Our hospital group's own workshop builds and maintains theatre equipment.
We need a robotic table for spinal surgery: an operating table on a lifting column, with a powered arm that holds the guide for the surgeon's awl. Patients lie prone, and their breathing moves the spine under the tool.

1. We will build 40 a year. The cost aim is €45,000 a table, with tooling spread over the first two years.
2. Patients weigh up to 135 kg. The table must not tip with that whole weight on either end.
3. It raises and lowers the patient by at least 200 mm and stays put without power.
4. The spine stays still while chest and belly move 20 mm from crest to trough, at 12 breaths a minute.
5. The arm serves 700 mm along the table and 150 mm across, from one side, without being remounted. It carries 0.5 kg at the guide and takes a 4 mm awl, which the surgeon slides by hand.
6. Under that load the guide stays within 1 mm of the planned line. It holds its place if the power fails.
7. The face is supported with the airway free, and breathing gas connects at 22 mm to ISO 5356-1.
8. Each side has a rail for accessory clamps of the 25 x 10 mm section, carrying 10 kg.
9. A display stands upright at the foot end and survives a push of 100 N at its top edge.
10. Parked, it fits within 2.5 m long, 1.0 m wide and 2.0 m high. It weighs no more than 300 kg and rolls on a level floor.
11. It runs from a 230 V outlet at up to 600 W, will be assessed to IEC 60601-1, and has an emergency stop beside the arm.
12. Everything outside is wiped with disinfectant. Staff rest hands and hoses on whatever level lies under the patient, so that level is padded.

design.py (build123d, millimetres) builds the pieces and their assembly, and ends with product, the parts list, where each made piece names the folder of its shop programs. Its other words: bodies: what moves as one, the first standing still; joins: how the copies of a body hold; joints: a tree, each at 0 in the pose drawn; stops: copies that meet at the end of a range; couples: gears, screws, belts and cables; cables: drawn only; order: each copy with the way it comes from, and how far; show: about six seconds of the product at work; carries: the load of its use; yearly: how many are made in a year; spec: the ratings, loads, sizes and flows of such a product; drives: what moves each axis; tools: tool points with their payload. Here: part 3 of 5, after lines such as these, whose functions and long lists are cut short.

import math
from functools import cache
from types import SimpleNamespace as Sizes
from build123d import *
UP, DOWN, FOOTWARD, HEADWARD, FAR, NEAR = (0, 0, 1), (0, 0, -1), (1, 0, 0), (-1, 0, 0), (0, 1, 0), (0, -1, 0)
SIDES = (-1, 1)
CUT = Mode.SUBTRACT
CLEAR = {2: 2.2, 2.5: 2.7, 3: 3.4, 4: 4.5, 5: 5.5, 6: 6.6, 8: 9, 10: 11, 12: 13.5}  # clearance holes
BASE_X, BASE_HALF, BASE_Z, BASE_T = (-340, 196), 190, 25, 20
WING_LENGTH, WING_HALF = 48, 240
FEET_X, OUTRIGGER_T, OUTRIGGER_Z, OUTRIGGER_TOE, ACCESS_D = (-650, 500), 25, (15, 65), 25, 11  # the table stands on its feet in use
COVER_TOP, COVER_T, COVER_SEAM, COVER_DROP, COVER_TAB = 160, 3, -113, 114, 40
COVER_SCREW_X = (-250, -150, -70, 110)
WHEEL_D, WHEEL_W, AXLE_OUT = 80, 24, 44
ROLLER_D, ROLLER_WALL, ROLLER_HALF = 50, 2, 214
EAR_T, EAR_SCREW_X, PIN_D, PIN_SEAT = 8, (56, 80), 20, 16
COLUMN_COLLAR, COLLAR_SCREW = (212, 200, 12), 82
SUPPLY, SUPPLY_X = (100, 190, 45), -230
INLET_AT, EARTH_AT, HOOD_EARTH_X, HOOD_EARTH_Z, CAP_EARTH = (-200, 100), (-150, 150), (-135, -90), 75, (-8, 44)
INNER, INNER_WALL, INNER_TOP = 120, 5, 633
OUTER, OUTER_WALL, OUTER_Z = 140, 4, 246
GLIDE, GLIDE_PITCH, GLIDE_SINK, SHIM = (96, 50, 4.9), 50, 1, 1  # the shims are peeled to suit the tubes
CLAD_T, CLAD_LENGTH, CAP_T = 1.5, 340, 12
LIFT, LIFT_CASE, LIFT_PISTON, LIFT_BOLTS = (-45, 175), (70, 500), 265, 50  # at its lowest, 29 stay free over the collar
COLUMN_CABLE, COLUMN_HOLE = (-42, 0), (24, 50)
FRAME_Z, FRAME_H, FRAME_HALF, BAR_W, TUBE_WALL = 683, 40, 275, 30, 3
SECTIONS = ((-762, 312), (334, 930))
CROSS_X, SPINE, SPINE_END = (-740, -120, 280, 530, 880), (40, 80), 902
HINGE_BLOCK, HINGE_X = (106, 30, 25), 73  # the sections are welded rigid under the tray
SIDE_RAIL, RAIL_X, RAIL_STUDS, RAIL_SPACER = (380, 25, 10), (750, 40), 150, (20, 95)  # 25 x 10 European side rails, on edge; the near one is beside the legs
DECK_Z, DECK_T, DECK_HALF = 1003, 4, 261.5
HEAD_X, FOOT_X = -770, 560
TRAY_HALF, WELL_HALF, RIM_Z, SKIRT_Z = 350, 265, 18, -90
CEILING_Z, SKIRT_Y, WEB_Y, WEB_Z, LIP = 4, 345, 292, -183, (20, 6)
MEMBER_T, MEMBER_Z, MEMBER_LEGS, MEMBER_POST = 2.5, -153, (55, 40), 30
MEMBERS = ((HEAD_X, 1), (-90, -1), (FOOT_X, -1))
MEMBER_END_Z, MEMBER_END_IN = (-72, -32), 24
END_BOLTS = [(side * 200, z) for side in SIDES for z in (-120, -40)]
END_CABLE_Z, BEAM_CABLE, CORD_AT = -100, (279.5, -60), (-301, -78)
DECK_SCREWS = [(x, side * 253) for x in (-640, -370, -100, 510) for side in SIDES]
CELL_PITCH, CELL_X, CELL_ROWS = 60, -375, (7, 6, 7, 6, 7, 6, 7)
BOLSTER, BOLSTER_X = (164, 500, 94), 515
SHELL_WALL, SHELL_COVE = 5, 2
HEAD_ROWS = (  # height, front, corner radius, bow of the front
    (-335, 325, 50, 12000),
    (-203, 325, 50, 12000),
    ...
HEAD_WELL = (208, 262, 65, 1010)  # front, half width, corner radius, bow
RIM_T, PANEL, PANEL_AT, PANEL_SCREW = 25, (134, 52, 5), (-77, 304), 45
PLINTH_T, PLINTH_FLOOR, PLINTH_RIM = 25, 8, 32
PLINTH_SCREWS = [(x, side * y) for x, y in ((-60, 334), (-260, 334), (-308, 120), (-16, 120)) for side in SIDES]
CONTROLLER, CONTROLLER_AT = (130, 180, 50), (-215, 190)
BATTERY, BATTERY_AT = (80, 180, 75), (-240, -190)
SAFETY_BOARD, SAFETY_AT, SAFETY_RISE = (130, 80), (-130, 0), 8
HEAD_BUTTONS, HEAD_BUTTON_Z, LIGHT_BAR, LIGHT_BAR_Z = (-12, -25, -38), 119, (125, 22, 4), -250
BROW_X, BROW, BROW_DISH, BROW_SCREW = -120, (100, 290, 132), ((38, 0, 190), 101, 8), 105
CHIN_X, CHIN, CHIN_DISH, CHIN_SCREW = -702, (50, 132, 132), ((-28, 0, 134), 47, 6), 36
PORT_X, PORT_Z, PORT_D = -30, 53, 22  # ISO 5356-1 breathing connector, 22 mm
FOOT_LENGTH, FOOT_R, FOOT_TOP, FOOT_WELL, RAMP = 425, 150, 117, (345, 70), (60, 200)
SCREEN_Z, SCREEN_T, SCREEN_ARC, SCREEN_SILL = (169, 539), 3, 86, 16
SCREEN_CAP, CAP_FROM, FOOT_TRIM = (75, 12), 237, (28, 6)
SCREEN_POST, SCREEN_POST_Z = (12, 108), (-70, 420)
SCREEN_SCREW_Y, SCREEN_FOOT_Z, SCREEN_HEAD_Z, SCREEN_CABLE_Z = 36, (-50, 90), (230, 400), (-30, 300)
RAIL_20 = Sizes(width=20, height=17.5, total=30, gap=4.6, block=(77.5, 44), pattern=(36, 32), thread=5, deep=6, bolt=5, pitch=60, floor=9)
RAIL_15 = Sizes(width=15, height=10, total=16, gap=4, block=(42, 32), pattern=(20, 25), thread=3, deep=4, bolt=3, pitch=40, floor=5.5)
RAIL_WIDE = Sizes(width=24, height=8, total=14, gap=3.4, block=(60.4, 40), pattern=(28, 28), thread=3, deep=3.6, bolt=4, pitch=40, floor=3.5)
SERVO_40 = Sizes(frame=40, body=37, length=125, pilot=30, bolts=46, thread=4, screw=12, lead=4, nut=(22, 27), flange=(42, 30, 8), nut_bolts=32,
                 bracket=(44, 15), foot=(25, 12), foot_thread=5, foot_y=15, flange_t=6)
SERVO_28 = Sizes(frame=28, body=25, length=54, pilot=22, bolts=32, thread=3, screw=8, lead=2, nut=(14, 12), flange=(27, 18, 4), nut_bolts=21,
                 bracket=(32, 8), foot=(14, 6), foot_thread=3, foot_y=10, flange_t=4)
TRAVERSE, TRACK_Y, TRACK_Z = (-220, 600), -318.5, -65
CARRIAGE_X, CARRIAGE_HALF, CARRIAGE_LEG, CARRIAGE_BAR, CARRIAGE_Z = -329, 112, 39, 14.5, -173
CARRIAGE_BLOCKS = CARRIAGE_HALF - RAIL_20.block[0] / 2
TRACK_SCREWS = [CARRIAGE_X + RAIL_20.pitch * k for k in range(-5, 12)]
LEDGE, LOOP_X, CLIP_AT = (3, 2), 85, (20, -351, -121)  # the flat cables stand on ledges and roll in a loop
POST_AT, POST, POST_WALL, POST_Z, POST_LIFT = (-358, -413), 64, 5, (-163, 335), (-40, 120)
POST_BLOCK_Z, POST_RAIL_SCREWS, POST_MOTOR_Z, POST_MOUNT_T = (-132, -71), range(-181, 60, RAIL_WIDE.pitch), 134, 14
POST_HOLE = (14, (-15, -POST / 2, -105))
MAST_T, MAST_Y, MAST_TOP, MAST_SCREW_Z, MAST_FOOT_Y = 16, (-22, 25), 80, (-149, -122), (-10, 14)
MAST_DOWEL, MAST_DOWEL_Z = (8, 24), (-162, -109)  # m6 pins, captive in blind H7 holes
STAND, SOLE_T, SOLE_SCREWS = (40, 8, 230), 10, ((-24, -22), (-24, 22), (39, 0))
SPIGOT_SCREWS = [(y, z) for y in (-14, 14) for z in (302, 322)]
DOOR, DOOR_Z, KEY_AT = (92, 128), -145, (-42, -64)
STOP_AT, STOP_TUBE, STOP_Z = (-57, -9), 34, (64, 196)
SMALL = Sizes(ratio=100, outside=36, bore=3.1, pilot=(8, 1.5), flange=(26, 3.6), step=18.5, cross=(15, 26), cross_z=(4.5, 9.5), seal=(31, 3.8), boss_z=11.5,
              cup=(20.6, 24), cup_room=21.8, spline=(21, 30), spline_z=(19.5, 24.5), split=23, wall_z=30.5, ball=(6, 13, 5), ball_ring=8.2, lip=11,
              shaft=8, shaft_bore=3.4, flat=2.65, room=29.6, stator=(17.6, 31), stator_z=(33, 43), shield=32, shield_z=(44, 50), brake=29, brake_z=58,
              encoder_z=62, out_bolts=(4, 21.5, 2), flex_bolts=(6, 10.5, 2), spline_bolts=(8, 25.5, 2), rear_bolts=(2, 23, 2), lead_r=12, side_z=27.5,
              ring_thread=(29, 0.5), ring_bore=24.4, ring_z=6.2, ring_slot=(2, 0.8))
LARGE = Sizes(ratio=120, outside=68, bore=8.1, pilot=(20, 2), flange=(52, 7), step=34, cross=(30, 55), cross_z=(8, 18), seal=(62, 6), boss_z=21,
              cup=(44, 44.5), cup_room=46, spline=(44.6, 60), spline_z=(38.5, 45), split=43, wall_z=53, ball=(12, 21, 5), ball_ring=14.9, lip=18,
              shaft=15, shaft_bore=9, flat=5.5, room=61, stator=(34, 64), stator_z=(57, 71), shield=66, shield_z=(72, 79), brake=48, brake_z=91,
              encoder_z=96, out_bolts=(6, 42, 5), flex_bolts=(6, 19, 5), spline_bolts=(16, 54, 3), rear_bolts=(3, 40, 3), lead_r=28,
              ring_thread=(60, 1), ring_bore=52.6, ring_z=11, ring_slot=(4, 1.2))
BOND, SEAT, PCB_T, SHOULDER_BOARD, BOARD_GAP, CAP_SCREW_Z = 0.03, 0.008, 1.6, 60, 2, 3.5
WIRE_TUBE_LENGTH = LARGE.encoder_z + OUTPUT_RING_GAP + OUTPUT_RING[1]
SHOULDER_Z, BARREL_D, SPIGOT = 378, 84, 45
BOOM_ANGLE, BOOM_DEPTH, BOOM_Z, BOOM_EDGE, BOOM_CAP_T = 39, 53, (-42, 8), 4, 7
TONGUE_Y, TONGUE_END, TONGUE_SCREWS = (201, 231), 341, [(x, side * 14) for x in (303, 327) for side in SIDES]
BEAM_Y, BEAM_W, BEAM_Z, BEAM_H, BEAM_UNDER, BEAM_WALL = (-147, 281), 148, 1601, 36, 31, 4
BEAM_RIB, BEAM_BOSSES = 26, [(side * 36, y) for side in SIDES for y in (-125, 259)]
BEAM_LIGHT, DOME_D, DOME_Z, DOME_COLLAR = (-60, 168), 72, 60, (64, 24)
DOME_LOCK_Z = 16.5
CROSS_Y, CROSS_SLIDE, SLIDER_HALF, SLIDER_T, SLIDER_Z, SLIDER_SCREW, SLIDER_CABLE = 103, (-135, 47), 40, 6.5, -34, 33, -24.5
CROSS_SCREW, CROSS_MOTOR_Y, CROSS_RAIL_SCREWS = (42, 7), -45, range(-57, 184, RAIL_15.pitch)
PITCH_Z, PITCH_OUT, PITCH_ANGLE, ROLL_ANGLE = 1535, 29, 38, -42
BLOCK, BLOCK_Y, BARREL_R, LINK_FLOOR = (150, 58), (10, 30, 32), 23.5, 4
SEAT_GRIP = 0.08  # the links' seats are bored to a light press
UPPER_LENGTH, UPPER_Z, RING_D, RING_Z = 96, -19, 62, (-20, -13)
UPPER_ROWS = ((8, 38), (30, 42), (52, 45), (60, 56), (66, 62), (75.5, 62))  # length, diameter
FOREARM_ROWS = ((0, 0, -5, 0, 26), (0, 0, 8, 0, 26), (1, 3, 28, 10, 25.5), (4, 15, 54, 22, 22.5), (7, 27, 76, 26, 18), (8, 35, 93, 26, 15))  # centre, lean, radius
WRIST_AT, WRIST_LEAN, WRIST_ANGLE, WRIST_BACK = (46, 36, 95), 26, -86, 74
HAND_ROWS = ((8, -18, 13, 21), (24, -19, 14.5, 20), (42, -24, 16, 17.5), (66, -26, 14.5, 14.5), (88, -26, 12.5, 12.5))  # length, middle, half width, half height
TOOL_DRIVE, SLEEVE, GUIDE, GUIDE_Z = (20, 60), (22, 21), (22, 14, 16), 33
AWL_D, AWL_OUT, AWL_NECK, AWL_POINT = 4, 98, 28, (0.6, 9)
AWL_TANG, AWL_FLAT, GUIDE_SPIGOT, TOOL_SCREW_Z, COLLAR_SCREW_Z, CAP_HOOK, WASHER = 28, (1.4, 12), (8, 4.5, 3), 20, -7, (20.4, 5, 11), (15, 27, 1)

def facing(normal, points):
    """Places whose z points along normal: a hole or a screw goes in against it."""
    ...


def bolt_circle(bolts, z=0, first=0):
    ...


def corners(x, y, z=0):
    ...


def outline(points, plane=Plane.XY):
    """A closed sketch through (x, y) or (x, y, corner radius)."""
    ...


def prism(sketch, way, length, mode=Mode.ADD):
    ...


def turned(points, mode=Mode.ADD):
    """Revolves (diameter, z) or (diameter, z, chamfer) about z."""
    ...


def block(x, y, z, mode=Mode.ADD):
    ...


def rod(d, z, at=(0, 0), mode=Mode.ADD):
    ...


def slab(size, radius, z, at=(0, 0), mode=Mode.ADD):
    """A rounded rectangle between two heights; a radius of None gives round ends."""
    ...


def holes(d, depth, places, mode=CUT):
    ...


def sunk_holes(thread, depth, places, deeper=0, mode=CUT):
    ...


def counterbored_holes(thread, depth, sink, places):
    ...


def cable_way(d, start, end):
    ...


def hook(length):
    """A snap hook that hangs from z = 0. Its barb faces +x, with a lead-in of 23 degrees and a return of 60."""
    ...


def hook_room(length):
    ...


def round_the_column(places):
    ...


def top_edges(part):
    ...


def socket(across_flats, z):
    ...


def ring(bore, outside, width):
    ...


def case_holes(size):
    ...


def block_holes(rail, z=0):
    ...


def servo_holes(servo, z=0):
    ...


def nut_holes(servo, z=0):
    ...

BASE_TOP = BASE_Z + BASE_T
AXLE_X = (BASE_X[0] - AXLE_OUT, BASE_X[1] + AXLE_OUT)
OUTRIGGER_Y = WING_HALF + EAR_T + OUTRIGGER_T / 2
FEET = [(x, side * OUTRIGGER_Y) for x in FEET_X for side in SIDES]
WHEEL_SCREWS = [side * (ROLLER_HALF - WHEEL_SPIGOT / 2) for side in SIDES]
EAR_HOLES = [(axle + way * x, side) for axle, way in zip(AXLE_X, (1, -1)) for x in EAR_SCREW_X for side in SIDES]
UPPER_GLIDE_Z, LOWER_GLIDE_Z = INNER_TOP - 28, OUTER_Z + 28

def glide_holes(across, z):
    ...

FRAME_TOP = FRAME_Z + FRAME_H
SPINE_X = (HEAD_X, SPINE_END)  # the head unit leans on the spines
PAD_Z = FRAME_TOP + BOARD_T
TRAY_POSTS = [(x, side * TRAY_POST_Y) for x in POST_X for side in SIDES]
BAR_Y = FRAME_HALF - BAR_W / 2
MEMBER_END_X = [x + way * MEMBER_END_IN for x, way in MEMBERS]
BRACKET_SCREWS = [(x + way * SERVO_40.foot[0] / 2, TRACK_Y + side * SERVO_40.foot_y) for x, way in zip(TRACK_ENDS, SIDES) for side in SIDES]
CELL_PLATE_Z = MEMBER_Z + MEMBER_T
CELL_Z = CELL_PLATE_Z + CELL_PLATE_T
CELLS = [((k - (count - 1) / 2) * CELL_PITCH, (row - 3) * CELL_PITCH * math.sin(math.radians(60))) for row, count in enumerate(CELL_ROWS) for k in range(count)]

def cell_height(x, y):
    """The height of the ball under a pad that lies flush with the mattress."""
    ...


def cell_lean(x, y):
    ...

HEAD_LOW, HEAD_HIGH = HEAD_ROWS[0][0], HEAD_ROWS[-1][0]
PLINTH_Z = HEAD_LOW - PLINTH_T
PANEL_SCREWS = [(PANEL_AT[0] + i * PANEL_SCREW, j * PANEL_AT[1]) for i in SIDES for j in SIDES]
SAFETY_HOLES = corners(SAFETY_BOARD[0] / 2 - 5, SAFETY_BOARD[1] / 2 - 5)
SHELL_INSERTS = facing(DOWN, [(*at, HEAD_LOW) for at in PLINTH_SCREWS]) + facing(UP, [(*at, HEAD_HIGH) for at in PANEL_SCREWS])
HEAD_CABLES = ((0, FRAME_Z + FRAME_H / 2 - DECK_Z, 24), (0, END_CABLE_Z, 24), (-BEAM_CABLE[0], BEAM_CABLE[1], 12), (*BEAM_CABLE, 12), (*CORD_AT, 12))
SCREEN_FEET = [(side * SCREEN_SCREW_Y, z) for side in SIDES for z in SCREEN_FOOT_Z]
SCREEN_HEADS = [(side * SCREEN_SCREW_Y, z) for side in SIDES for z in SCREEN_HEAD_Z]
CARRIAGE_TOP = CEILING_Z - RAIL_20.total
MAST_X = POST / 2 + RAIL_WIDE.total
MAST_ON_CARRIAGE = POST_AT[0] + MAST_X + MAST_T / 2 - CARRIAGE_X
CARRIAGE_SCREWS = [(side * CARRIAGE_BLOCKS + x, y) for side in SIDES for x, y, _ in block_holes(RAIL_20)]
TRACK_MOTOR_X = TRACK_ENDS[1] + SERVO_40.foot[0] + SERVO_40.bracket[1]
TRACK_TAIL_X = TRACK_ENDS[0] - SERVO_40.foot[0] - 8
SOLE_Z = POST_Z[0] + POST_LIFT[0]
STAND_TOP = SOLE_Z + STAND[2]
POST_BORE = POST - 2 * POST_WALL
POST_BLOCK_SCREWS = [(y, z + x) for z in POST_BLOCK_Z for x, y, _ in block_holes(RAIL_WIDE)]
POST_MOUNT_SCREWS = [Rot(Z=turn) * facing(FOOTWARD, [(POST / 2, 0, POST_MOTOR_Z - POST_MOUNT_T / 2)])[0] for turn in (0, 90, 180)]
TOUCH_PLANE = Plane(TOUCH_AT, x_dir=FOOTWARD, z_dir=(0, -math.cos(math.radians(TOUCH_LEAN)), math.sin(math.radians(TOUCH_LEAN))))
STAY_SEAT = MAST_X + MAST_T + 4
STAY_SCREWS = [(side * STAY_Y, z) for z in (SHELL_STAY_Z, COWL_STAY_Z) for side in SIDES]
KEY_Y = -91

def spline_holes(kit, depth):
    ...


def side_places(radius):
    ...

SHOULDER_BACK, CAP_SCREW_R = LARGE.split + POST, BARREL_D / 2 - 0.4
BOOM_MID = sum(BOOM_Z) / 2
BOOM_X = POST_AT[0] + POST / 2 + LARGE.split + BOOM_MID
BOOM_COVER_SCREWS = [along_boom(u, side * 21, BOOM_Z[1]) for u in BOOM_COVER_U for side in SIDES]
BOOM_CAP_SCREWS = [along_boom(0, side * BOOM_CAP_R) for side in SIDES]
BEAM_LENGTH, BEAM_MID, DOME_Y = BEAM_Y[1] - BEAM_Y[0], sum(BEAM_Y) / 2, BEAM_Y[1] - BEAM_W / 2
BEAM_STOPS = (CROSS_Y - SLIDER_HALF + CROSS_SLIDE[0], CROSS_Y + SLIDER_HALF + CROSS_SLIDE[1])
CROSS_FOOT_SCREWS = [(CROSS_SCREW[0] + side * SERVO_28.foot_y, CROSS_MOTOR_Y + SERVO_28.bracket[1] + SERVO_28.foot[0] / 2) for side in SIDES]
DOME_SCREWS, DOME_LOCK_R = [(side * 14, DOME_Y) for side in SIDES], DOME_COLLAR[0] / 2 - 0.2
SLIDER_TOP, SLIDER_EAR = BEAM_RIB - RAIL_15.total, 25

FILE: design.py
def make_slider():
    (x, z), half = CROSS_SCREW, RAIL_15.block[1] / 2 + 1
    with BuildPart() as part:
        prism(outline([(-half, -SLIDER_HALF), (half, -SLIDER_HALF), (half, SLIDER_EAR, 6.5), (x + 15, SLIDER_EAR), (x + 15, SLIDER_HALF), (-half, SLIDER_HALF)],
                      Plane.XY.offset(SLIDER_TOP)), DOWN, SLIDER_T)
        block((-8, 8), (-SLIDER_HALF, SLIDER_HALF), (SLIDER_Z, SLIDER_TOP))
        block((x - 15, x + 15), (SLIDER_EAR, SLIDER_HALF), (z - 10, z + 10))
        holes(CLEAR[3], SLIDER_T, facing(UP, [(b, a, SLIDER_TOP) for a, b, _ in block_holes(RAIL_15)]))
        holes(SERVO_28.nut[0] + 0.1, SLIDER_HALF - SLIDER_EAR, facing(NEAR, [(x, SLIDER_EAR, z)]))
        holes(3, 8, facing(NEAR, [(x + a, SLIDER_EAR, z + b) for a, b, _ in nut_holes(SERVO_28)]))
        holes(4, 11, facing(DOWN, [(0, side * SLIDER_SCREW, SLIDER_Z) for side in SIDES]))
        rod(4.5, (SLIDER_Z, SLIDER_TOP), (0, SLIDER_CABLE), CUT)
    return part.part


# Small arm: each link stands in the frame of a cartridge

SEAT_D, SWING_D, DRIVE_ROOM = SMALL.outside - SEAT_GRIP, SMALL.outside + 1.2, (33, 70)
BLOCK_PLANE = Plane((0, 0, -PITCH_OUT), x_dir=FOOTWARD, z_dir=FAR)
RING_SLEEVE, RING_FLOOR = 44, 6
COLLAR_BORE, TOOL_BORE = RING_SLEEVE - SEAT_GRIP, TOOL_DRIVE[0] - SEAT_GRIP
SIDE_SEAT, COLLAR_SEAT, TOOL_SEAT = SMALL.outside / 2 + 3.5, RING_SLEEVE / 2 + 4.5, TOOL_DRIVE[0] / 2 + 2.5


def cartridge_seat(reach):
    """The room for a motor housing and its drive, with two countersunk screws across that key it."""
    mouth, (room, back) = 4 - SMALL.split, DRIVE_ROOM
    with BuildPart() as part:
        turned([(0, mouth), (SWING_D, mouth), (SWING_D, -SMALL.split), (SEAT_D, -SMALL.split), (SEAT_D, -SMALL.shield_z[1]), (room, -SMALL.shield_z[1]), (room, -back), (0, -back)])
        sunk_holes(3, SIDE_SEAT - 10, side_places(SIDE_SEAT), mode=Mode.ADD)
        holes(6.8, reach - SIDE_SEAT, side_places(reach), Mode.ADD)
    return part.part


def cap_hooks(shape, floor=0):
    radius, root, length = CAP_HOOK
    return [Rot(Z=90 * side) * Pos(radius, 0, floor + root) * shape(length) for side in SIDES]


def make_link_washer():
    bore, outside, thick = WASHER
    with BuildPart() as part:
        add(ring(bore, outside, thick))
        holes(CLEAR[2], thick, facing(DOWN, bolt_circle(SMALL.out_bolts, 0, 30)))
    return part.part


def output_cup():
    """Hollows a barrel to turn round a gear housing, with its floor screwed to the hub and slots for its cap."""
    add(cap_hooks(hook_room, LINK_FLOOR), mode=CUT)
    rod(SWING_D, (-SMALL.split, 0), mode=CUT)
    rod(SMALL.pilot[0] + 0.3, (0, LINK_FLOOR), mode=CUT)
    holes(CLEAR[2], LINK_FLOOR, facing(DOWN, bolt_circle(SMALL.out_bolts, 0, 30)))


def make_arm_block():
    (length, width), (low, high, top) = BLOCK, BLOCK_Y
    with BuildPart() as part:
        with BuildSketch(BLOCK_PLANE.offset(low)):
            SlotOverall(length, width)
        extrude(amount=high - low)
        with BuildSketch(BLOCK_PLANE.offset(high)):
            SlotOverall(length + 20, width + 6)
        extrude(amount=top - high)
        turned([(0, -SMALL.split), (2 * BARREL_R, -SMALL.split), (2 * BARREL_R, -WRIST_BACK, 4), (0, -WRIST_BACK)])
        rod(2 * BARREL_R + 1.2, (-SMALL.split, 5), mode=CUT)
        add(cartridge_seat(top + 1), mode=CUT)
        with BuildSketch(BLOCK_PLANE.offset(low)), Locations([(side * 54, 0) for side in SIDES]):
            SlotOverall(44, 28, rotation=90)
        extrude(amount=high - low - 2, mode=CUT)
        holes(CLEAR[4], top, facing(FAR, [(side * SLIDER_SCREW, top, -PITCH_OUT) for side in SIDES]))
        cable_way(4.5, (-SLIDER_CABLE + 1.5, top + 2, -PITCH_OUT + 3), (6, 10, 3 - DRIVE_ROOM[1]))
    return part.part


def make_block_trim():
    (length, width), start = BLOCK, BARREL_R + 1
    with BuildPart() as part:
        slab((length, width), None, (0, 2))
        block((-length, start), (-width, width), (0, 2), CUT)
        rod(CLEAR[4], (0, 2), (SLIDER_SCREW, 0), CUT)
    return part.part


ROLL_ON_UPPER = Plane((UPPER_LENGTH, 0, UPPER_Z), x_dir=UP, z_dir=FOOTWARD).location


def make_upper_arm():
    with BuildPart() as part:
        neck = [(UPPER_ROWS[0][0], 0), *((x, d / 2, 6) for x, d in UPPER_ROWS[:-1]), (UPPER_ROWS[-1][0], UPPER_ROWS[-1][1] / 2), (UPPER_ROWS[-1][0], 0)]
        revolve(outline(neck, Plane.XY.offset(UPPER_Z)), Axis((0, 0, UPPER_Z), FOOTWARD))
        rod(2 * BARREL_R + 1.2, (-60, 0.5 - SMALL.split), mode=CUT)
        rod(2 * BARREL_R, (0.5 - SMALL.split, LINK_FLOOR))
        output_cup()
        add(ROLL_ON_UPPER * cartridge_seat(RING_D / 2 + 1), mode=CUT)
        cable_way(3.6, (19.5, 0, LINK_FLOOR + 2), (30, 0, -10))
    return part.part


def make_pitch_cap():
    with BuildPart() as part:
        turned([(0, 5), (43, 5), (43, 0), (2 * BARREL_R + 7, 0, 1), (2 * BARREL_R + 7, 8, 1.5), (41.3, 8), (41.3, 6.8), (36.7, 6.8), (36.7, 8), (0, 8)])
        add(cap_hooks(hook))
    return part.part


def make_roll_collar():
    low, high = RING_Z
    with BuildPart() as part:
        turned([(SWING_D, low, 0.3), (RING_D - 1, low, 0.6), (RING_D - 1, high, 0.6), (RING_SLEEVE, high), (RING_SLEEVE, RING_FLOOR, 0.6), (SMALL.pilot[0] + 0.05, RING_FLOOR, 0.3),
                (SMALL.pilot[0] + 0.05, 0), (SWING_D, 0)])
        holes(CLEAR[2], RING_FLOOR, facing(DOWN, bolt_circle(SMALL.out_bolts, 0, 30)))
        holes(3, 5, collar_places(RING_SLEEVE / 2))
    return part.part


def collar_places(radius):
    return [at for side in SIDES for at in facing((side, 0, 0), [(side * radius, 0, COLLAR_SCREW_Z)])]


WRIST_ON_FOREARM = Plane(WRIST_AT, x_dir=(0, math.sin(math.radians(WRIST_LEAN)), math.cos(math.radians(WRIST_LEAN))), z_dir=FOOTWARD).location


def forearm_body(rows, wall=0):
    with BuildPart() as part:
        for *centre, lean, radius in rows:
            with BuildSketch(Plane(centre, x_dir=FOOTWARD, z_dir=(0, math.sin(math.radians(lean)), math.cos(math.radians(lean))))):
                Circle(radius - wall)
        loft()
    return part.part


def wrist_barrel():
    with BuildPart() as part:
        rod(2 * BARREL_R, (-WRIST_BACK, -SMALL.split))
        fillet(part.edges().group_by(Axis.Z)[0], 11)
    return part.part


def wrist_relief():
    with BuildPart() as part:
        rod(2 * BARREL_R + 1.2, (-SMALL.split, 20))
    return part.part


def make_forearm():
    with BuildPart() as part:
        add(forearm_body(FOREARM_ROWS))
        revolve(outline([(0, RING_Z[1]), (RING_D / 2, RING_Z[1]), (RING_D / 2, -4, 6), (20, 5), (0, 5)], Plane.XZ), Axis.Z)
        add(forearm_body(FOREARM_ROWS[1:4], 3), mode=CUT)
        add(WRIST_ON_FOREARM * wrist_barrel())
        add(WRIST_ON_FOREARM * wrist_relief(), mode=CUT)
        add(WRIST_ON_FOREARM * cartridge_seat(BARREL_R + 1), mode=CUT)
        rod(COLLAR_BORE, (RING_Z[1], RING_FLOOR), mode=CUT)
        rod(34, (0, 12), mode=CUT)
        counterbored_holes(3, 12, 6, collar_places(COLLAR_SEAT + 6))
        cable_way(4.5, (6, 12, 48), (-14, 32, 86))
        cable_way(4, *[(WRIST_ON_FOREARM * Pos(-DRIVE_ROOM[0] / 2, 0, -z)).position for z in (55, DRIVE_ROOM[1] - 0.5)])
    return part.part


def make_hand():
    tip, middle = HAND_ROWS[-1][:2]
    with BuildPart() as part:
        for x, z, half_width, half_height in HAND_ROWS:
            with BuildSketch(Plane((x, 0, z), x_dir=UP, z_dir=FOOTWARD)):
                Ellipse(half_height + 0.01, half_width)
        loft()
        rod(2 * BARREL_R + 1.2, (-60, 0.5 - SMALL.split), mode=CUT)
        rod(2 * BARREL_R, (0.5 - SMALL.split, LINK_FLOOR))
        output_cup()
        holes(TOOL_BORE, TOOL_DRIVE[1], facing(FOOTWARD, [(tip, 0, middle)]))
        for side in SIDES:
            counterbored_holes(2.5, 8, 4, facing((0, side, 0), [(tip - TOOL_SCREW_Z, side * (TOOL_SEAT + 4), middle)]))
        cable_way(3.6, (18.5, 0, LINK_FLOOR + 2), (30, 0, -19))
    return part.part


def make_wrist_cap():
    with BuildPart() as part:
        rod(2 * BARREL_R, (0, 10))
        fillet(top_edges(part), 9)
        turned([(0, 0), (42, 0), (42, 2), (34, 6.5), (0, 6.5)], CUT)
        rod(12.3, (8.5, 10), mode=CUT)
        add(cap_hooks(hook))
    return part.part


def lens(d, thick):
    with BuildPart() as part:
        rod(d, (0, thick))
    return part.part


def tool_screw_places(radius):
    return [at for side in SIDES for at in facing((side, 0, 0), [(side * radius, 0, -TOOL_SCREW_Z)])]


def tool_drive_case():
    with BuildPart() as part:
        turned([(0, -TOOL_DRIVE[1]), (TOOL_DRIVE[0], -TOOL_DRIVE[1], 0.5), (TOOL_DRIVE[0], 0, 0.5), (5.06, 0), (5.06, -4), (14.06, -4), (14.06, -10), (0, -10)])
        holes(2.5, 4.5, tool_screw_places(TOOL_DRIVE[0] / 2))
    return part.part


def tool_drive_output():
    with BuildPart() as part:
        turned([(0, -9.96), (14, -9.96), (14, -4.04), (4.98, -4.04), (4.98, 10, 0.3), (0, 10)])
        block((-3, 3), (2, 3), (2, 10), CUT)
    return part.part


GUIDE_FACE = GUIDE_Z + 7 - GUIDE[2]


def make_tool_sleeve():
    (d, length), spigot, (end, flat) = SLEEVE, GUIDE_SPIGOT[0] - 0.03, (GUIDE_FACE + GUIDE_SPIGOT[1], GUIDE_SPIGOT[2])
    with BuildPart() as part:
        turned([(5, 0.5, 0.3), (d, 0.5, 0.5), (d, length, 0.8), (10, length), (10, GUIDE_FACE), (spigot, GUIDE_FACE), (spigot, end, 0.4), (0, end), (0, 12), (5, 12)])
        block((-d, d), (flat, d), (GUIDE_FACE, end), CUT)
        holes(3, d / 2 - 1.5, facing(FAR, [(0, d / 2, 6)]))
    return part.part


def make_tool_guide():
    length, width, depth = GUIDE
    with BuildPart() as part:
        slab((length, width), 2, (GUIDE_FACE, GUIDE_FACE + depth))
        rod(GUIDE_SPIGOT[0], (GUIDE_FACE, GUIDE_FACE + 5), mode=CUT)
        holes(3, width / 2, facing(FAR, [(0, width / 2, GUIDE_FACE + 2.5)]))
        holes(AWL_D + 0.05, length, facing(FOOTWARD, [(length / 2, 0, GUIDE_Z)]))
        holes(3, 6, facing(UP, [(0, 0, GUIDE_FACE + depth)]))
    return part.part


def plunger():
    with BuildPart() as part:
        turned([(0, -7), (0.8, -7), (1.5, -6.6), (3, -6.6, 0.3), (3, 0), (0, 0)])
        socket(1.5, (-1.5, 0))
    return part.part


def make_awl():
    end = -AWL_NECK - AWL_TANG
    with BuildPart() as part:
        turned([(0, end), (AWL_D, end, 0.4), (AWL_D, AWL_OUT - AWL_POINT[1]), (AWL_POINT[0], AWL_OUT), (0, AWL_OUT)])
        block((-AWL_D, AWL_D), (AWL_FLAT[0], AWL_D), (end, end + AWL_FLAT[1]), CUT)
    return part.part


def make_awl_handle():
    side = [(5, 0), (8, 17, 5), (27, 19, 4), (29, 38, 8), (12, 49, 20)]
    with BuildPart() as part:
        prism(outline([(y, -z, *r) for y, z, *r in side] + [(-y, -z, *r) for y, z, *r in reversed(side)], Plane.YZ.offset(-6)), FOOTWARD, 12)
        chamfer([e for face in part.faces().filter_by(Plane.YZ) for e in face.edges()], 1.5)
        rod(AWL_D + 0.2, (-AWL_TANG, 0), mode=CUT)
        block((-AWL_D / 2, AWL_D / 2), (AWL_FLAT[0] + 0.1, AWL_D), (-AWL_TANG, AWL_FLAT[1] - AWL_TANG - 0.5))
    return part.part


# Where things stand

TRAY = Pos(0, 0, DECK_Z)
HEAD_END, FOOT_END, FIELD = TRAY * Pos(HEAD_X, 0, 0), TRAY * Pos(FOOT_X, 0, 0), TRAY * Pos(CELL_X, 0, 0)
PLINTH, RIM = HEAD_END * Pos(0, 0, PLINTH_Z), HEAD_END * Pos(0, 0, HEAD_HIGH)
TRACK = TRAY * Plane((0, TRACK_Y, CEILING_Z), x_dir=FOOTWARD, z_dir=DOWN).location
TRACK_MOTOR = TRAY * Plane((TRACK_MOTOR_X, TRACK_Y, TRACK_Z), x_dir=NEAR, z_dir=HEADWARD).location
TRACK_TAIL = TRAY * Plane((TRACK_TAIL_X - 7, TRACK_Y, TRACK_Z), x_dir=FAR, z_dir=FOOTWARD).location
CARRIAGE = TRAY * Pos(CARRIAGE_X, TRACK_Y, 0)
TRACK_NUT = CARRIAGE * Plane((CARRIAGE_LEG, 0, TRACK_Z), x_dir=FAR, z_dir=FOOTWARD).location
PEDESTAL = TRAY * Pos(*POST_AT, 0)
POST_TRACK = PEDESTAL * Plane((MAST_X, 0, 0), x_dir=UP, z_dir=HEADWARD).location
POST_MOTOR = PEDESTAL * Plane((0, 0, POST_MOTOR_Z), x_dir=HEADWARD, z_dir=DOWN).location
POST_NUT = PEDESTAL * Pos(0, 0, STAND_TOP)
SHOULDER = PEDESTAL * Plane((POST / 2 + LARGE.split, 0, SHOULDER_Z), x_dir=FAR, z_dir=FOOTWARD).location
BOOM = SHOULDER * Rot(Z=BOOM_ANGLE)
BEAM = Pos(BOOM_X, 0, BEAM_Z)
DOME = BEAM * Pos(0, DOME_Y, BEAM_H)
CROSS_TRACK = BEAM * Plane((0, 0, BEAM_RIB), x_dir=FAR, z_dir=DOWN).location
CROSS_MOTOR = BEAM * Plane((CROSS_SCREW[0], CROSS_MOTOR_Y, CROSS_SCREW[1]), x_dir=HEADWARD, z_dir=FAR).location
SLIDER = BEAM * Pos(0, CROSS_Y, 0)
CROSS_NUT = SLIDER * Plane((CROSS_SCREW[0], SLIDER_EAR, CROSS_SCREW[1]), x_dir=FOOTWARD, z_dir=NEAR).location
PITCH = Plane((BOOM_X - PITCH_OUT, CROSS_Y, PITCH_Z), x_dir=NEAR, z_dir=HEADWARD).location
UPPER = PITCH * Rot(Z=-PITCH_ANGLE)
ROLL = UPPER * ROLL_ON_UPPER
FOREARM = ROLL * Rot(Z=ROLL_ANGLE)
WRIST = FOREARM * WRIST_ON_FOREARM
HAND = WRIST * Rot(Z=WRIST_ANGLE)
TOOL = HAND * Plane((HAND_ROWS[-1][0], 0, HAND_ROWS[-1][1]), x_dir=FAR, z_dir=FOOTWARD).location
AWL = TOOL * Plane((0, 0, GUIDE_Z), x_dir=FAR, z_dir=FOOTWARD).location
STANDING, TURNING = (PITCH, ROLL, WRIST), (UPPER, FOREARM, HAND)

CAP = SHOULDER * Pos(0, 0, -SHOULDER_BACK) * Rot(X=180)
AXLES = [(x, side, way) for x, way in zip(AXLE_X, (1, -1)) for side in SIDES]
INLET = Plane((INLET_AT[0], BASE_HALF + COVER_T, INLET_AT[1]), x_dir=FOOTWARD, z_dir=FAR).location
EARTHS = [Pos(*EARTH_AT, BASE_TOP), *facing(NEAR, [(x, BASE_HALF, HOOD_EARTH_Z) for x in HOOD_EARTH_X]), Pos(*CAP_EARTH, FRAME_Z + CAP_T)]  # base plate, hoods, table frame
RAIL_BACK, RAIL_Z = FRAME_HALF + RAIL_SPACER[1], FRAME_Z + FRAME_H / 2
RAIL_SEATS = [(x + i * RAIL_STUDS, side) for x, side in zip(RAIL_X, SIDES) for i in SIDES]
TRACK_LENGTH = TRACK_MOTOR_X - TRACK_TAIL_X
POST_SCREW_LENGTH = POST_MOTOR_Z - STAND_TOP + SERVO_40.nut[1] + POST_LIFT[1]
CROSS_LENGTH = BEAM_STOPS[1] - CROSS_MOTOR_Y - 4
TRACK_LIGHT, SIDE_LIGHT = (-125, 830, -160), (-330, 700, -77)  # middle, length, height


def within(frames, places):
    return [frame * at for frame in (frames if isinstance(frames, tuple) else (frames,)) for at in places]


def upright(point, normal):
    """Stands a flat piece on edge: its y is up, its z along normal."""
    return Plane(point, x_dir=Vector(UP).cross(Vector(normal)), z_dir=normal).location


def ball_seats(kit):
    return [Pos(0, 0, -kit.wall_z), Pos(0, 0, -kit.shield_z[0] - kit.ball[2])]


def bearing_ring(bore, outside, width, inner, race):
    return ring(bore, race, width) if inner else ring(race + 0.46, outside, width)


PLACES = {
    # Base and column
    "Base plate": [Pos(0, 0, BASE_Z)],
    "Levelling foot": [Pos(*at) for at in FEET],
    "Foot nut": [Pos(*at, BASE_TOP) for at in FEET],
    "Ear": [Plane((x, side * (WING_HALF + EAR_T / 2) + way * EAR_T / 2, WHEEL_D / 2), x_dir=(way, 0, 0), z_dir=(0, -way, 0)).location for x, side, way in AXLES],
    "Stub pin": [upright((x, side * WING_HALF, WHEEL_D / 2), (0, -side, 0)) for x, side, _ in AXLES],
    "Wheel": [upright((x, side * ROLLER_HALF, WHEEL_D / 2), (0, side, 0)) for x, side, _ in AXLES],
    "Roller tube": [upright((x, 0, WHEEL_D / 2), FAR) for x in AXLE_X],
    "Wheel screw": facing(DOWN, [(x, y, (WHEEL_D - ROLLER_D) / 2) for x in AXLE_X for y in WHEEL_SCREWS]),
    "Outrigger": [upright((0, side * OUTRIGGER_Y + OUTRIGGER_T / 2, 0), NEAR) for side in SIDES],
    "Ear screw": [upright((x, side * (OUTRIGGER_Y + OUTRIGGER_T / 2), BASE_Z + BASE_T / 2), (0, side, 0)) for x, side in EAR_HOLES],
    "Inner column": [Pos(0, 0, BASE_TOP)],
    "Column grommet": facing(HEADWARD, [(-INNER / 2, 0, BASE_TOP + COLUMN_HOLE[1])]),
    "Power supply": [Pos(SUPPLY_X, 0, BASE_TOP)],
    "Supply screw": facing(DOWN, [(SUPPLY_X + x, y, BASE_Z) for x, y, _ in case_holes(SUPPLY)]),
    "Earth screw": [at * Pos(0, 0, 1.6) for at in EARTHS[::3]],
    "Earth stud": [at * Pos(0, 0, -COVER_T) * Rot(X=180) for at in EARTHS[1:3]],
    "Earth nut": [at * Pos(0, 0, 1.6) for at in EARTHS[1:3]],
    "Earth washer": EARTHS,
    "Earth lug": [at * Pos(0, 0, 0.6) for at in EARTHS],
    "Lift case": [Pos(0, 0, BASE_TOP)],
    "Lift rod": [Pos(0, 0, BASE_TOP + LIFT_PISTON)],
    "Lift screw": facing(DOWN, bolt_circle((4, LIFT_BOLTS), BASE_Z)),
    "Base hood": [Pos(0, 0, COVER_TOP)],
    "Column hood": [Pos(0, 0, COVER_TOP)],
    "Hood screw": [upright((x, side * (BASE_HALF + COVER_T), BASE_Z + BASE_T / 2), (0, side, 0)) for x in COVER_SCREW_X for side in SIDES],
    "Mains inlet": [INLET],
    "Inlet screw": within(INLET, facing(UP, [(side * 30, 0, 3) for side in SIDES])),
    "Column collar": [Pos(0, 0, COVER_TOP)],
    "Collar screw": facing(DOWN, corners(COLLAR_SCREW, COLLAR_SCREW, COVER_TOP - COVER_T)),
    "Upper shim": round_the_column([upright((INNER / 2, 0, UPPER_GLIDE_Z), FOOTWARD)]),
    "Upper glide": round_the_column([upright((INNER / 2 + SHIM, 0, UPPER_GLIDE_Z), FOOTWARD)]),
    "Upper glide screw": glide_holes(INNER + 2 * (SHIM + GLIDE[2] - GLIDE_SINK), UPPER_GLIDE_Z),
    "Outer column": [Pos(0, 0, OUTER_Z)],
    "Lower shim": round_the_column([upright((OUTER / 2 - OUTER_WALL, 0, LOWER_GLIDE_Z), HEADWARD)]),
    "Lower glide": round_the_column([upright((OUTER / 2 - OUTER_WALL - SHIM, 0, LOWER_GLIDE_Z), HEADWARD)]),
    "Glide insert": glide_holes(OUTER - 2 * (OUTER_WALL + SHIM), LOWER_GLIDE_Z),
    "Lower glide screw": glide_holes(OUTER - 2 * GLIDE_SINK, LOWER_GLIDE_Z),
    "Narrow cladding": [upright((i * OUTER / 2, j * 31, OUTER_Z + CLAD_LENGTH / 2), (i, 0, 0)) for i in SIDES for j in SIDES],
    "Wide cladding": [upright((0, side * OUTER / 2, OUTER_Z + 6), (0, side, 0)) for side in SIDES],
    "Column cap": [Pos(0, 0, FRAME_Z)],
    "Rod screw": facing(UP, [(0, 0, FRAME_Z + CAP_T)]),
    # Table top
    "Spine": [upright((SPINE_X[0], side * (OUTER + SPINE[0]) / 2, FRAME_Z - SPINE[1] / 2), FOOTWARD) for side in SIDES],
    "Cross tube": [upright((x, 0, FRAME_Z + FRAME_H / 2), NEAR) for x in CROSS_X],
    "Tube grommet": [at for x in CROSS_X[:2] for side in SIDES for at in facing((side, 0, 0), [(x + side * FRAME_H / 2, 0, FRAME_Z + FRAME_H / 2)])],
    "Long bar": [upright((SECTIONS[0][0], side * BAR_Y, FRAME_Z + FRAME_H / 2), FOOTWARD) for side in SIDES],
    "Short bar": [upright((SECTIONS[1][0], side * BAR_Y, FRAME_Z + FRAME_H / 2), FOOTWARD) for side in SIDES],
    "Hinge block": [Pos(HINGE_X, side * BAR_Y, FRAME_Z) for side in SIDES],
    "Body board": [Pos(sum(SECTIONS[0]) / 2, 0, FRAME_TOP)],
    "Leg board": [Pos(sum(SECTIONS[1]) / 2, 0, FRAME_TOP)],
    "Tray post": [Pos(*at, PAD_Z) for at in TRAY_POSTS],
    "Post bolt": facing(DOWN, [(*at, FRAME_TOP - TUBE_WALL) for at in TRAY_POSTS]),
    "Body pad": [Pos(sum(SECTIONS[0]) / 2, 0, PAD_Z)],
    "Leg pad": [Pos(sum(SECTIONS[1]) / 2, 0, PAD_Z)],
    "Rail spacer": [upright((x, side * FRAME_HALF, RAIL_Z), (0, side, 0)) for x, side in RAIL_SEATS],
    "Side rail": [upright((x, side * RAIL_BACK, RAIL_Z), (0, side, 0)) for x, side in zip(RAIL_X, SIDES)],
    "Side rail screw": [upright((x, side * (RAIL_BACK + SIDE_RAIL[2]), RAIL_Z), (0, side, 0)) for x, side in RAIL_SEATS],
    # Tray
    "Rail beam": [HEAD_END],
    "Plain beam": [HEAD_END],
    "Cross member": [TRAY * upright((x, 0, 0), (-way, 0, 0)) for x, way in MEMBERS],
    "Member screw": [TRAY * upright((x, side * (WELL_HALF - MEMBER_T), z), (0, -side, 0)) for x in MEMBER_END_X for side in SIDES for z in MEMBER_END_Z],
    "Cell plate": [FIELD * Pos(0, 0, CELL_PLATE_Z)],
    "Tray bolt": within(TRAY, facing(UP, [(*at, CELL_Z) for at in TRAY_POSTS[:4]])),
    "Foot bolt": within(TRAY, facing(UP, [(*at, CELL_PLATE_Z) for at in TRAY_POSTS[4:]])),
    "Cell case": [FIELD * Pos(*at, CELL_Z) for at in CELLS],
    "Cell rod": [FIELD * Pos(*at, cell_height(*at)) for at in CELLS],
    "Cell pad": [TRAY * cell_lean(*at) for at in CELLS],
    "Deck": [TRAY],
    "Deck screw": within(TRAY, facing(UP, DECK_SCREWS)),
    "Mattress": [FIELD],
    "Bolster": [TRAY * Pos(BOLSTER_X, 0, 0)],
    "Upper fairing": [HEAD_END * Pos(0.1, side * (TRAY_HALF + WELL_HALF - 1) / 2, RIM_Z) for side in SIDES],
    "Lower fairing": [HEAD_END * Pos(0.1, side * (TRAY_HALF - 14), SKIRT_Z) * Rot(X=180) for side in SIDES],
    "Track light": [TRAY * upright((TRACK_LIGHT[0], -WEB_Y, TRACK_LIGHT[2]), NEAR)],
    "Side light": [TRAY * upright((SIDE_LIGHT[0], TRAY_HALF, SIDE_LIGHT[2]), FAR)],
    # Head unit
    "Head shell": [HEAD_END],
    "Shell insert": within(HEAD_END, SHELL_INSERTS),
    "Shell grommet": within(HEAD_END, facing(FOOTWARD, [(0, y, z) for y, z, _ in HEAD_CABLES[:2]])),
    "Head grommet": within(HEAD_END, facing(FOOTWARD, [(0, y, z) for y, z, _ in HEAD_CABLES[2:]])),
    "Clamp plate": [end * upright((way * SHELL_WALL, y, 0), (way, 0, 0)) for end, way in zip((HEAD_END, FOOT_END), SIDES) for y, _ in END_BOLTS[::2]],
    "Head bolt": within(HEAD_END, facing(FOOTWARD, [(MEMBER_T, *at) for at in END_BOLTS])),
    "Head rim": [RIM],
    "Rim screw": within(RIM, facing(UP, [(*at, RIM_T - PANEL[2] - 5) for at in PANEL_SCREWS])),
    "Rim display": [RIM * Pos(PANEL_AT[0], -PANEL_AT[1], RIM_T - PANEL[2])],
    "Rim keypad": [RIM * Pos(*PANEL_AT, RIM_T - PANEL[2])],
    "Head button": within(HEAD_END, facing(NEAR, [(x, -TRAY_HALF, HEAD_BUTTON_Z) for x in HEAD_BUTTONS])),
    "Button nut": [HEAD_END * upright((x, SHELL_WALL - TRAY_HALF, HEAD_BUTTON_Z), FAR) for x in HEAD_BUTTONS],
    "Light bar": [HEAD_END * upright((-HEAD_ROWS[0][1], 0, LIGHT_BAR_Z), HEADWARD)],
    "Plinth": [PLINTH],
    "Plinth screw": within(PLINTH, facing(DOWN, PLINTH_SCREWS)),
    "Controller": [PLINTH * Pos(*CONTROLLER_AT, PLINTH_FLOOR)],
    "Battery": [PLINTH * Pos(*BATTERY_AT, PLINTH_FLOOR)],
    "Case screw": within(PLINTH, facing(DOWN, [(at[0] + x, at[1] + y) for size, at in ((CONTROLLER, CONTROLLER_AT), (BATTERY, BATTERY_AT)) for x, y, _ in case_holes(size)])),
    "Safety board": [PLINTH * Pos(*SAFETY_AT, PLINTH_FLOOR + SAFETY_RISE)],
    "Board screw": within(PLINTH * Pos(*SAFETY_AT, PLINTH_FLOOR + SAFETY_RISE + PCB_T), facing(UP, SAFETY_HOLES)),
    "Brow rest": [HEAD_END * Pos(BROW_X, 0, 0)],
    "Brow pad": [HEAD_END * Pos(BROW_X, 0, 0)],
    "Brow screw": within(HEAD_END, facing(DOWN, [(BROW_X, side * BROW_SCREW, -SHELL_WALL) for side in SIDES])),
    "Chin rest": [TRAY * Pos(CHIN_X, 0, 0)],
    "Chin pad": [TRAY * Pos(CHIN_X, 0, 0)],
    "Chin screw": within(TRAY, facing(DOWN, [(CHIN_X, side * CHIN_SCREW, -DECK_T) for side in SIDES])),
    "Hose port": within(HEAD_END, facing(UP, [(PORT_X, 0)]) + facing(FAR, [(PORT_X, -HEAD_WELL[1], PORT_Z)])),
    "Breathing mask": [HEAD_END * Pos(PORT_X, 0, 0)],
    # Foot board and display
    "Foot board": [FOOT_END],
    "Foot grommet": within(FOOT_END, facing(HEADWARD, [(0, *BEAM_CABLE)]) + facing(FOOTWARD, [(FOOT_LENGTH, 0, SCREEN_CABLE_Z[0])])),
    "Foot screw": within(FOOT_END, facing(HEADWARD, [(-MEMBER_T, *at) for at in END_BOLTS])),
    "Foot trim": [FOOT_END * Pos(0, 0, FOOT_TOP)],
    "Screen post": [FOOT_END * upright((FOOT_LENGTH, 0, 0), FOOTWARD)],
    "Screen plate": [FOOT_END * upright((FOOT_LENGTH - SHELL_WALL, 0, 0), HEADWARD)],
    "Screen post screw": within(FOOT_END, facing(FOOTWARD, [(FOOT_LENGTH + SCREEN_POST[0], *at) for at in SCREEN_FEET])),
    "Screen back": [FOOT_END * Pos(0, 0, SCREEN_Z[0])],
    "Screen screw": within(FOOT_END, facing(HEADWARD, [(FOOT_LENGTH - SCREEN_T, *at) for at in SCREEN_HEADS])),
    "Curved display": [FOOT_END * Pos(0, 0, SCREEN_Z[0] + SCREEN_SILL)],
    "Screen brow": [FOOT_END * Pos(0, 0, SCREEN_Z[1] - SCREEN_CAP[1])],
    "Screen cap": [FOOT_END * Pos(0, 0, SCREEN_Z[1])],
    # Traverse
    "Track rail": [TRACK],
    "Track block": [TRACK * Pos(CARRIAGE_X + side * CARRIAGE_BLOCKS, 0, 0) for side in SIDES],
    "Track screw": within(TRACK, facing(UP, [(x, 0, RAIL_20.floor) for x in TRACK_SCREWS])),
    "Carriage": [CARRIAGE],
    "Carriage screw": within(CARRIAGE, facing(DOWN, [(*at, CARRIAGE_TOP - CARRIAGE_BAR) for at in CARRIAGE_SCREWS])),
    "Cable clip": [TRAY * Pos(CARRIAGE_X - CARRIAGE_LEG + CLIP_AT[0], *CLIP_AT[1:])],
    "Motor bracket": [TRACK_MOTOR],
    "Tail bracket": [TRACK_TAIL],
    "Bracket screw": within(TRAY, facing(DOWN, [(*at, CEILING_Z - SERVO_40.foot[1]) for at in BRACKET_SCREWS])),
    "Tail bearing outer": [TRACK_TAIL],
    "Tail bearing inner": [TRACK_TAIL],
    "Traverse motor": [TRACK_MOTOR],
    "Traverse ball screw": [TRACK_MOTOR],
    "Traverse nut": [TRACK_NUT],
    "Servo screw": within((TRACK_MOTOR, POST_MOTOR), facing(DOWN, servo_holes(SERVO_40, -SERVO_40.flange_t))),
    "Nut screw": within((TRACK_NUT, POST_NUT), facing(UP, nut_holes(SERVO_40, SERVO_40.flange[2]))),
    # Pedestal and post
    "Mast": [PEDESTAL * Plane.YZ.offset(MAST_X).location],
    "Mast screw": within(CARRIAGE, facing(FAR, [(MAST_ON_CARRIAGE, RAIL_20.block[1] / 2 - 26, z) for z in MAST_SCREW_Z])),
    "Mast dowel": within(CARRIAGE, facing(NEAR, [(MAST_ON_CARRIAGE, (MAST_DOWEL[1] - RAIL_20.block[1]) / 2, z) for z in MAST_DOWEL_Z])),
    "Sole plate": [PEDESTAL * Pos(0, 0, SOLE_Z)],
    "Sole screw": within(PEDESTAL, facing(DOWN, [(MAST_X + MAST_T / 2, y, SOLE_Z - SOLE_T) for y in MAST_FOOT_Y])),
    "Post rail": [POST_TRACK],
    "Post block": [POST_TRACK * Pos(z, 0, 0) for z in POST_BLOCK_Z],
    "Post rail screw": within(POST_TRACK, facing(UP, [(z, 0, RAIL_WIDE.floor) for z in POST_RAIL_SCREWS])),
    "Post": [PEDESTAL],
    "Post grommet": within(PEDESTAL, facing(NEAR, [POST_HOLE[1]])),
    "Post block screw": within(PEDESTAL, facing(HEADWARD, [(POST_BORE / 2, *at) for at in POST_BLOCK_SCREWS])),
    "Motor mount": [POST_MOTOR],
    "Mount screw": within(PEDESTAL, POST_MOUNT_SCREWS),
    "Post motor": [POST_MOTOR],
    "Post ball screw": [POST_MOTOR],
    "Post nut": [POST_NUT],
    "Nut stand": [PEDESTAL * Pos(0, 0, SOLE_Z)],
    "Stand screw": within(PEDESTAL, facing(DOWN, nut_holes(SERVO_40, SOLE_Z - SOLE_T))),
    "Pedestal shell": [PEDESTAL],
    "Shell screw": within(PEDESTAL, facing(DOWN, [(*at, SOLE_Z - SOLE_T - 4) for at in SOLE_SCREWS])),
    "Pedestal door": [PEDESTAL],
    "Key switch": within(PEDESTAL, facing(NEAR, [(KEY_AT[0], KEY_Y, KEY_AT[1])])),
    "Switch nut": within(PEDESTAL, facing(FAR, [(KEY_AT[0], KEY_Y + 7, KEY_AT[1])])),
    "Foot cheek": [PEDESTAL],
    "Head cheek": [PEDESTAL],
    "Pedestal cowl": [PEDESTAL],
    "Stay screw": within(PEDESTAL, facing(FOOTWARD, [(STAY_SEAT, *at) for at in STAY_SCREWS])),
    "Touch screen": [PEDESTAL * TOUCH_PLANE.location],
    "Stop tube": [PEDESTAL * Pos(*STOP_AT, STOP_Z[0])],
    "Stop button": [PEDESTAL * Pos(*STOP_AT, STOP_Z[1])],
    # Shoulder
    "Shoulder housing": [SHOULDER],
    "Spigot screw": within(PEDESTAL, facing(FOOTWARD, [(POST / 2, *at) for at in SPIGOT_SCREWS])),
    "Large gear housing": [SHOULDER],
    "Large cross outer": [SHOULDER],
    "Large cross inner": [BOOM],
    "Large pressing ring": [SHOULDER],
    "Large seal": [SHOULDER],
    "Large hub": [BOOM],
    "Large flexspline": [BOOM],
    "Large flex screw": within(BOOM, facing(DOWN, bolt_circle(LARGE.flex_bolts, -LARGE.boss_z))),
    "Large circular spline": [SHOULDER],
    "Large wave generator": [SHOULDER],
    "Large spline screw": within(SHOULDER, facing(DOWN, spline_holes(LARGE, LARGE.wall_z))),
    "Large bearing outer": within(SHOULDER, ball_seats(LARGE)),
    "Large bearing inner": within(SHOULDER, ball_seats(LARGE)),
    "Large shaft": [SHOULDER],
    "Large rotor": [SHOULDER],
    "Large stator": [SHOULDER],
    "Large shield": [SHOULDER],
    "Large lead bush": [SHOULDER],
    "Large brake": [SHOULDER],
    "Large brake disc": [SHOULDER],
    "Large encoder": [SHOULDER],
    "Large encoder ring": [SHOULDER],
    "Wire tube": [BOOM],
    "Output ring": [BOOM * Pos(0, 0, -WIRE_TUBE_LENGTH)],
    "Board spacer": [SHOULDER * Pos(at) for at in bolt_circle(LARGE.rear_bolts, -LARGE.encoder_z - BOARD_GAP)],
    "Shoulder board": [SHOULDER * Pos(0, 0, -LARGE.encoder_z - BOARD_GAP) * Rot(X=180)],
    "Large rear screw": within(SHOULDER, facing(DOWN, bolt_circle(LARGE.rear_bolts, -LARGE.encoder_z - BOARD_GAP - PCB_T))),
    "Shoulder cap": [CAP],
    "Shoulder cap screw": within(CAP, facing(FOOTWARD, [(CAP_SCREW_R, 0, -CAP_SCREW_Z)])),
    "Shoulder light": [CAP * Pos(0, 0, 5.5)],
    # Boom and beam
    "Boom": [SHOULDER],
    "Boom screw": within(BOOM, facing(UP, bolt_circle(LARGE.out_bolts, BOOM_Z[1], 30))),
    "Boom cover": [SHOULDER * Pos(0, 0, BOOM_Z[1])],
    "Boom cover screw": within(SHOULDER * Pos(0, 0, 1.5), facing(UP, BOOM_COVER_SCREWS)),
    "Boom cap": [SHOULDER * Pos(0, 0, BOOM_Z[1])],
    "Boom cap screw": within(SHOULDER * Pos(0, 0, BOOM_Z[1] + BOOM_CAP_T), facing(UP, BOOM_CAP_SCREWS)),
    "Beam": [BEAM],
    "Tongue screw": within(SHOULDER, facing(NEAR, [(x, TONGUE_Y[0], BOOM_MID + z) for x, z in TONGUE_SCREWS])),
    "Beam light": [BEAM * Pos(0, sum(BEAM_LIGHT) / 2, BEAM_H - 1) * Rot(Z=90)],
    "Dome collar": [DOME],
    "Dome screw": within(BEAM, facing(DOWN, [(*at, 24) for at in DOME_SCREWS])),
    "Tracker": [DOME * Pos(0, 0, 12)],
    "Dome": [DOME],
    "Dome lock screw": within(DOME, facing(FAR, [(0, DOME_LOCK_R, DOME_LOCK_Z)])),
    "Cross rail": [CROSS_TRACK],
    "Cross block": [CROSS_TRACK * Pos(CROSS_Y, 0, 0)],
    "Cross rail screw": within(CROSS_TRACK, facing(UP, [(y, 0, RAIL_15.floor) for y in CROSS_RAIL_SCREWS])),
    "Cross bracket": [CROSS_MOTOR],
    "Cross bracket screw": within(BEAM, facing(DOWN, [(*at, BEAM_RIB - SERVO_28.foot[1]) for at in CROSS_FOOT_SCREWS])),
    "Cross motor": [CROSS_MOTOR],
    "Cross ball screw": [CROSS_MOTOR],
    "Cross nut": [CROSS_NUT],
    "Cross motor screw": within(CROSS_MOTOR, facing(DOWN, servo_holes(SERVO_28, -SERVO_28.flange_t))),
    "Cross nut screw": within(CROSS_NUT, facing(UP, nut_holes(SERVO_28, SERVO_28.flange[2]))),
    "Slider": [SLIDER],
    "Slider screw": within(SLIDER, facing(DOWN, [(b, a, SLIDER_TOP - SLIDER_T) for a, b, _ in block_holes(RAIL_15)])),
    "Beam cover": [BEAM],
    "Beam cover screw": within(BEAM, facing(DOWN, [(*at, -10) for at in BEAM_BOSSES])),
    # Small arm
    "Arm block": [PITCH],
    "Block trim": [PITCH * BLOCK_PLANE.offset(BLOCK_Y[0] - 2).location * Rot(Z=turn) for turn in (0, 180)],
    "Arm block screw": within(PITCH, facing(NEAR, [(side * SLIDER_SCREW, BLOCK_Y[0] - 2, -PITCH_OUT) for side in SIDES])),
    "Small gear housing": STANDING,
    "Small cross outer": STANDING,
    "Small cross inner": TURNING,
    "Small pressing ring": STANDING,
    "Small seal": STANDING,
    "Small hub": TURNING,
    "Small flexspline": TURNING,
    "Small flex screw": within(TURNING, facing(DOWN, bolt_circle(SMALL.flex_bolts, -SMALL.boss_z))),
    "Small circular spline": STANDING,
    "Small wave generator": STANDING,
    "Motor housing": STANDING,
    "Small spline screw": within(STANDING, facing(DOWN, spline_holes(SMALL, SMALL.wall_z))),
    "Small bearing outer": within(STANDING, ball_seats(SMALL)),
    "Small bearing inner": within(STANDING, ball_seats(SMALL)),
    "Small shaft": STANDING,
    "Small rotor": STANDING,
    "Small stator": STANDING,
    "Small shield": STANDING,
    "Small lead bush": STANDING,
    "Small brake": STANDING,
    "Small brake disc": STANDING,
    "Small encoder": STANDING,
    "Small encoder ring": STANDING,
    "Miniature drive": STANDING,
    "Small rear screw": within(STANDING, facing(DOWN, bolt_circle(SMALL.rear_bolts, -SMALL.encoder_z - PCB_T))),
    "Wire sleeve": within(TURNING, [Pos(0, 0, -SMALL.encoder_z)]),
    "Seat screw": within(STANDING, side_places(SIDE_SEAT)),
    "Upper arm": [UPPER],
    "Link washer": within((UPPER, HAND), [Pos(0, 0, LINK_FLOOR)]),
    "Link screw": within((UPPER, HAND), facing(UP, bolt_circle(SMALL.out_bolts, LINK_FLOOR + WASHER[2], 30))),
    "Pitch cap": [UPPER * Pos(0, 0, LINK_FLOOR)],
    "Pitch light": [UPPER * Pos(0, 0, LINK_FLOOR + 6.8)],
    "Roll collar": [FOREARM],
    "Roll collar screw": within(FOREARM, facing(UP, bolt_circle(SMALL.out_bolts, RING_FLOOR, 30))),
    "Forearm": [FOREARM],
    "Forearm screw": within(FOREARM, collar_places(COLLAR_SEAT)),
    "Hand": [HAND],
    "Wrist cap": [HAND * Pos(0, 0, LINK_FLOOR)],
    "Wrist light": [HAND * Pos(0, 0, LINK_FLOOR + 8.5)],
    "Tool drive case": [TOOL],
    "Tool drive screw": within(TOOL, tool_screw_places(TOOL_SEAT)),
    "Tool drive output": [TOOL],
    "Tool sleeve": [TOOL],
    "Sleeve screw": within(TOOL, facing(FAR, [(0, 10, 6)])),
    "Tool light": [TOOL * Pos(0, 0, SLEEVE[1])],
    "Tool guide": [TOOL],
    "Guide screw": within(TOOL, facing(FAR, [(0, GUIDE[1] / 2, GUIDE_FACE + 2.5)])),
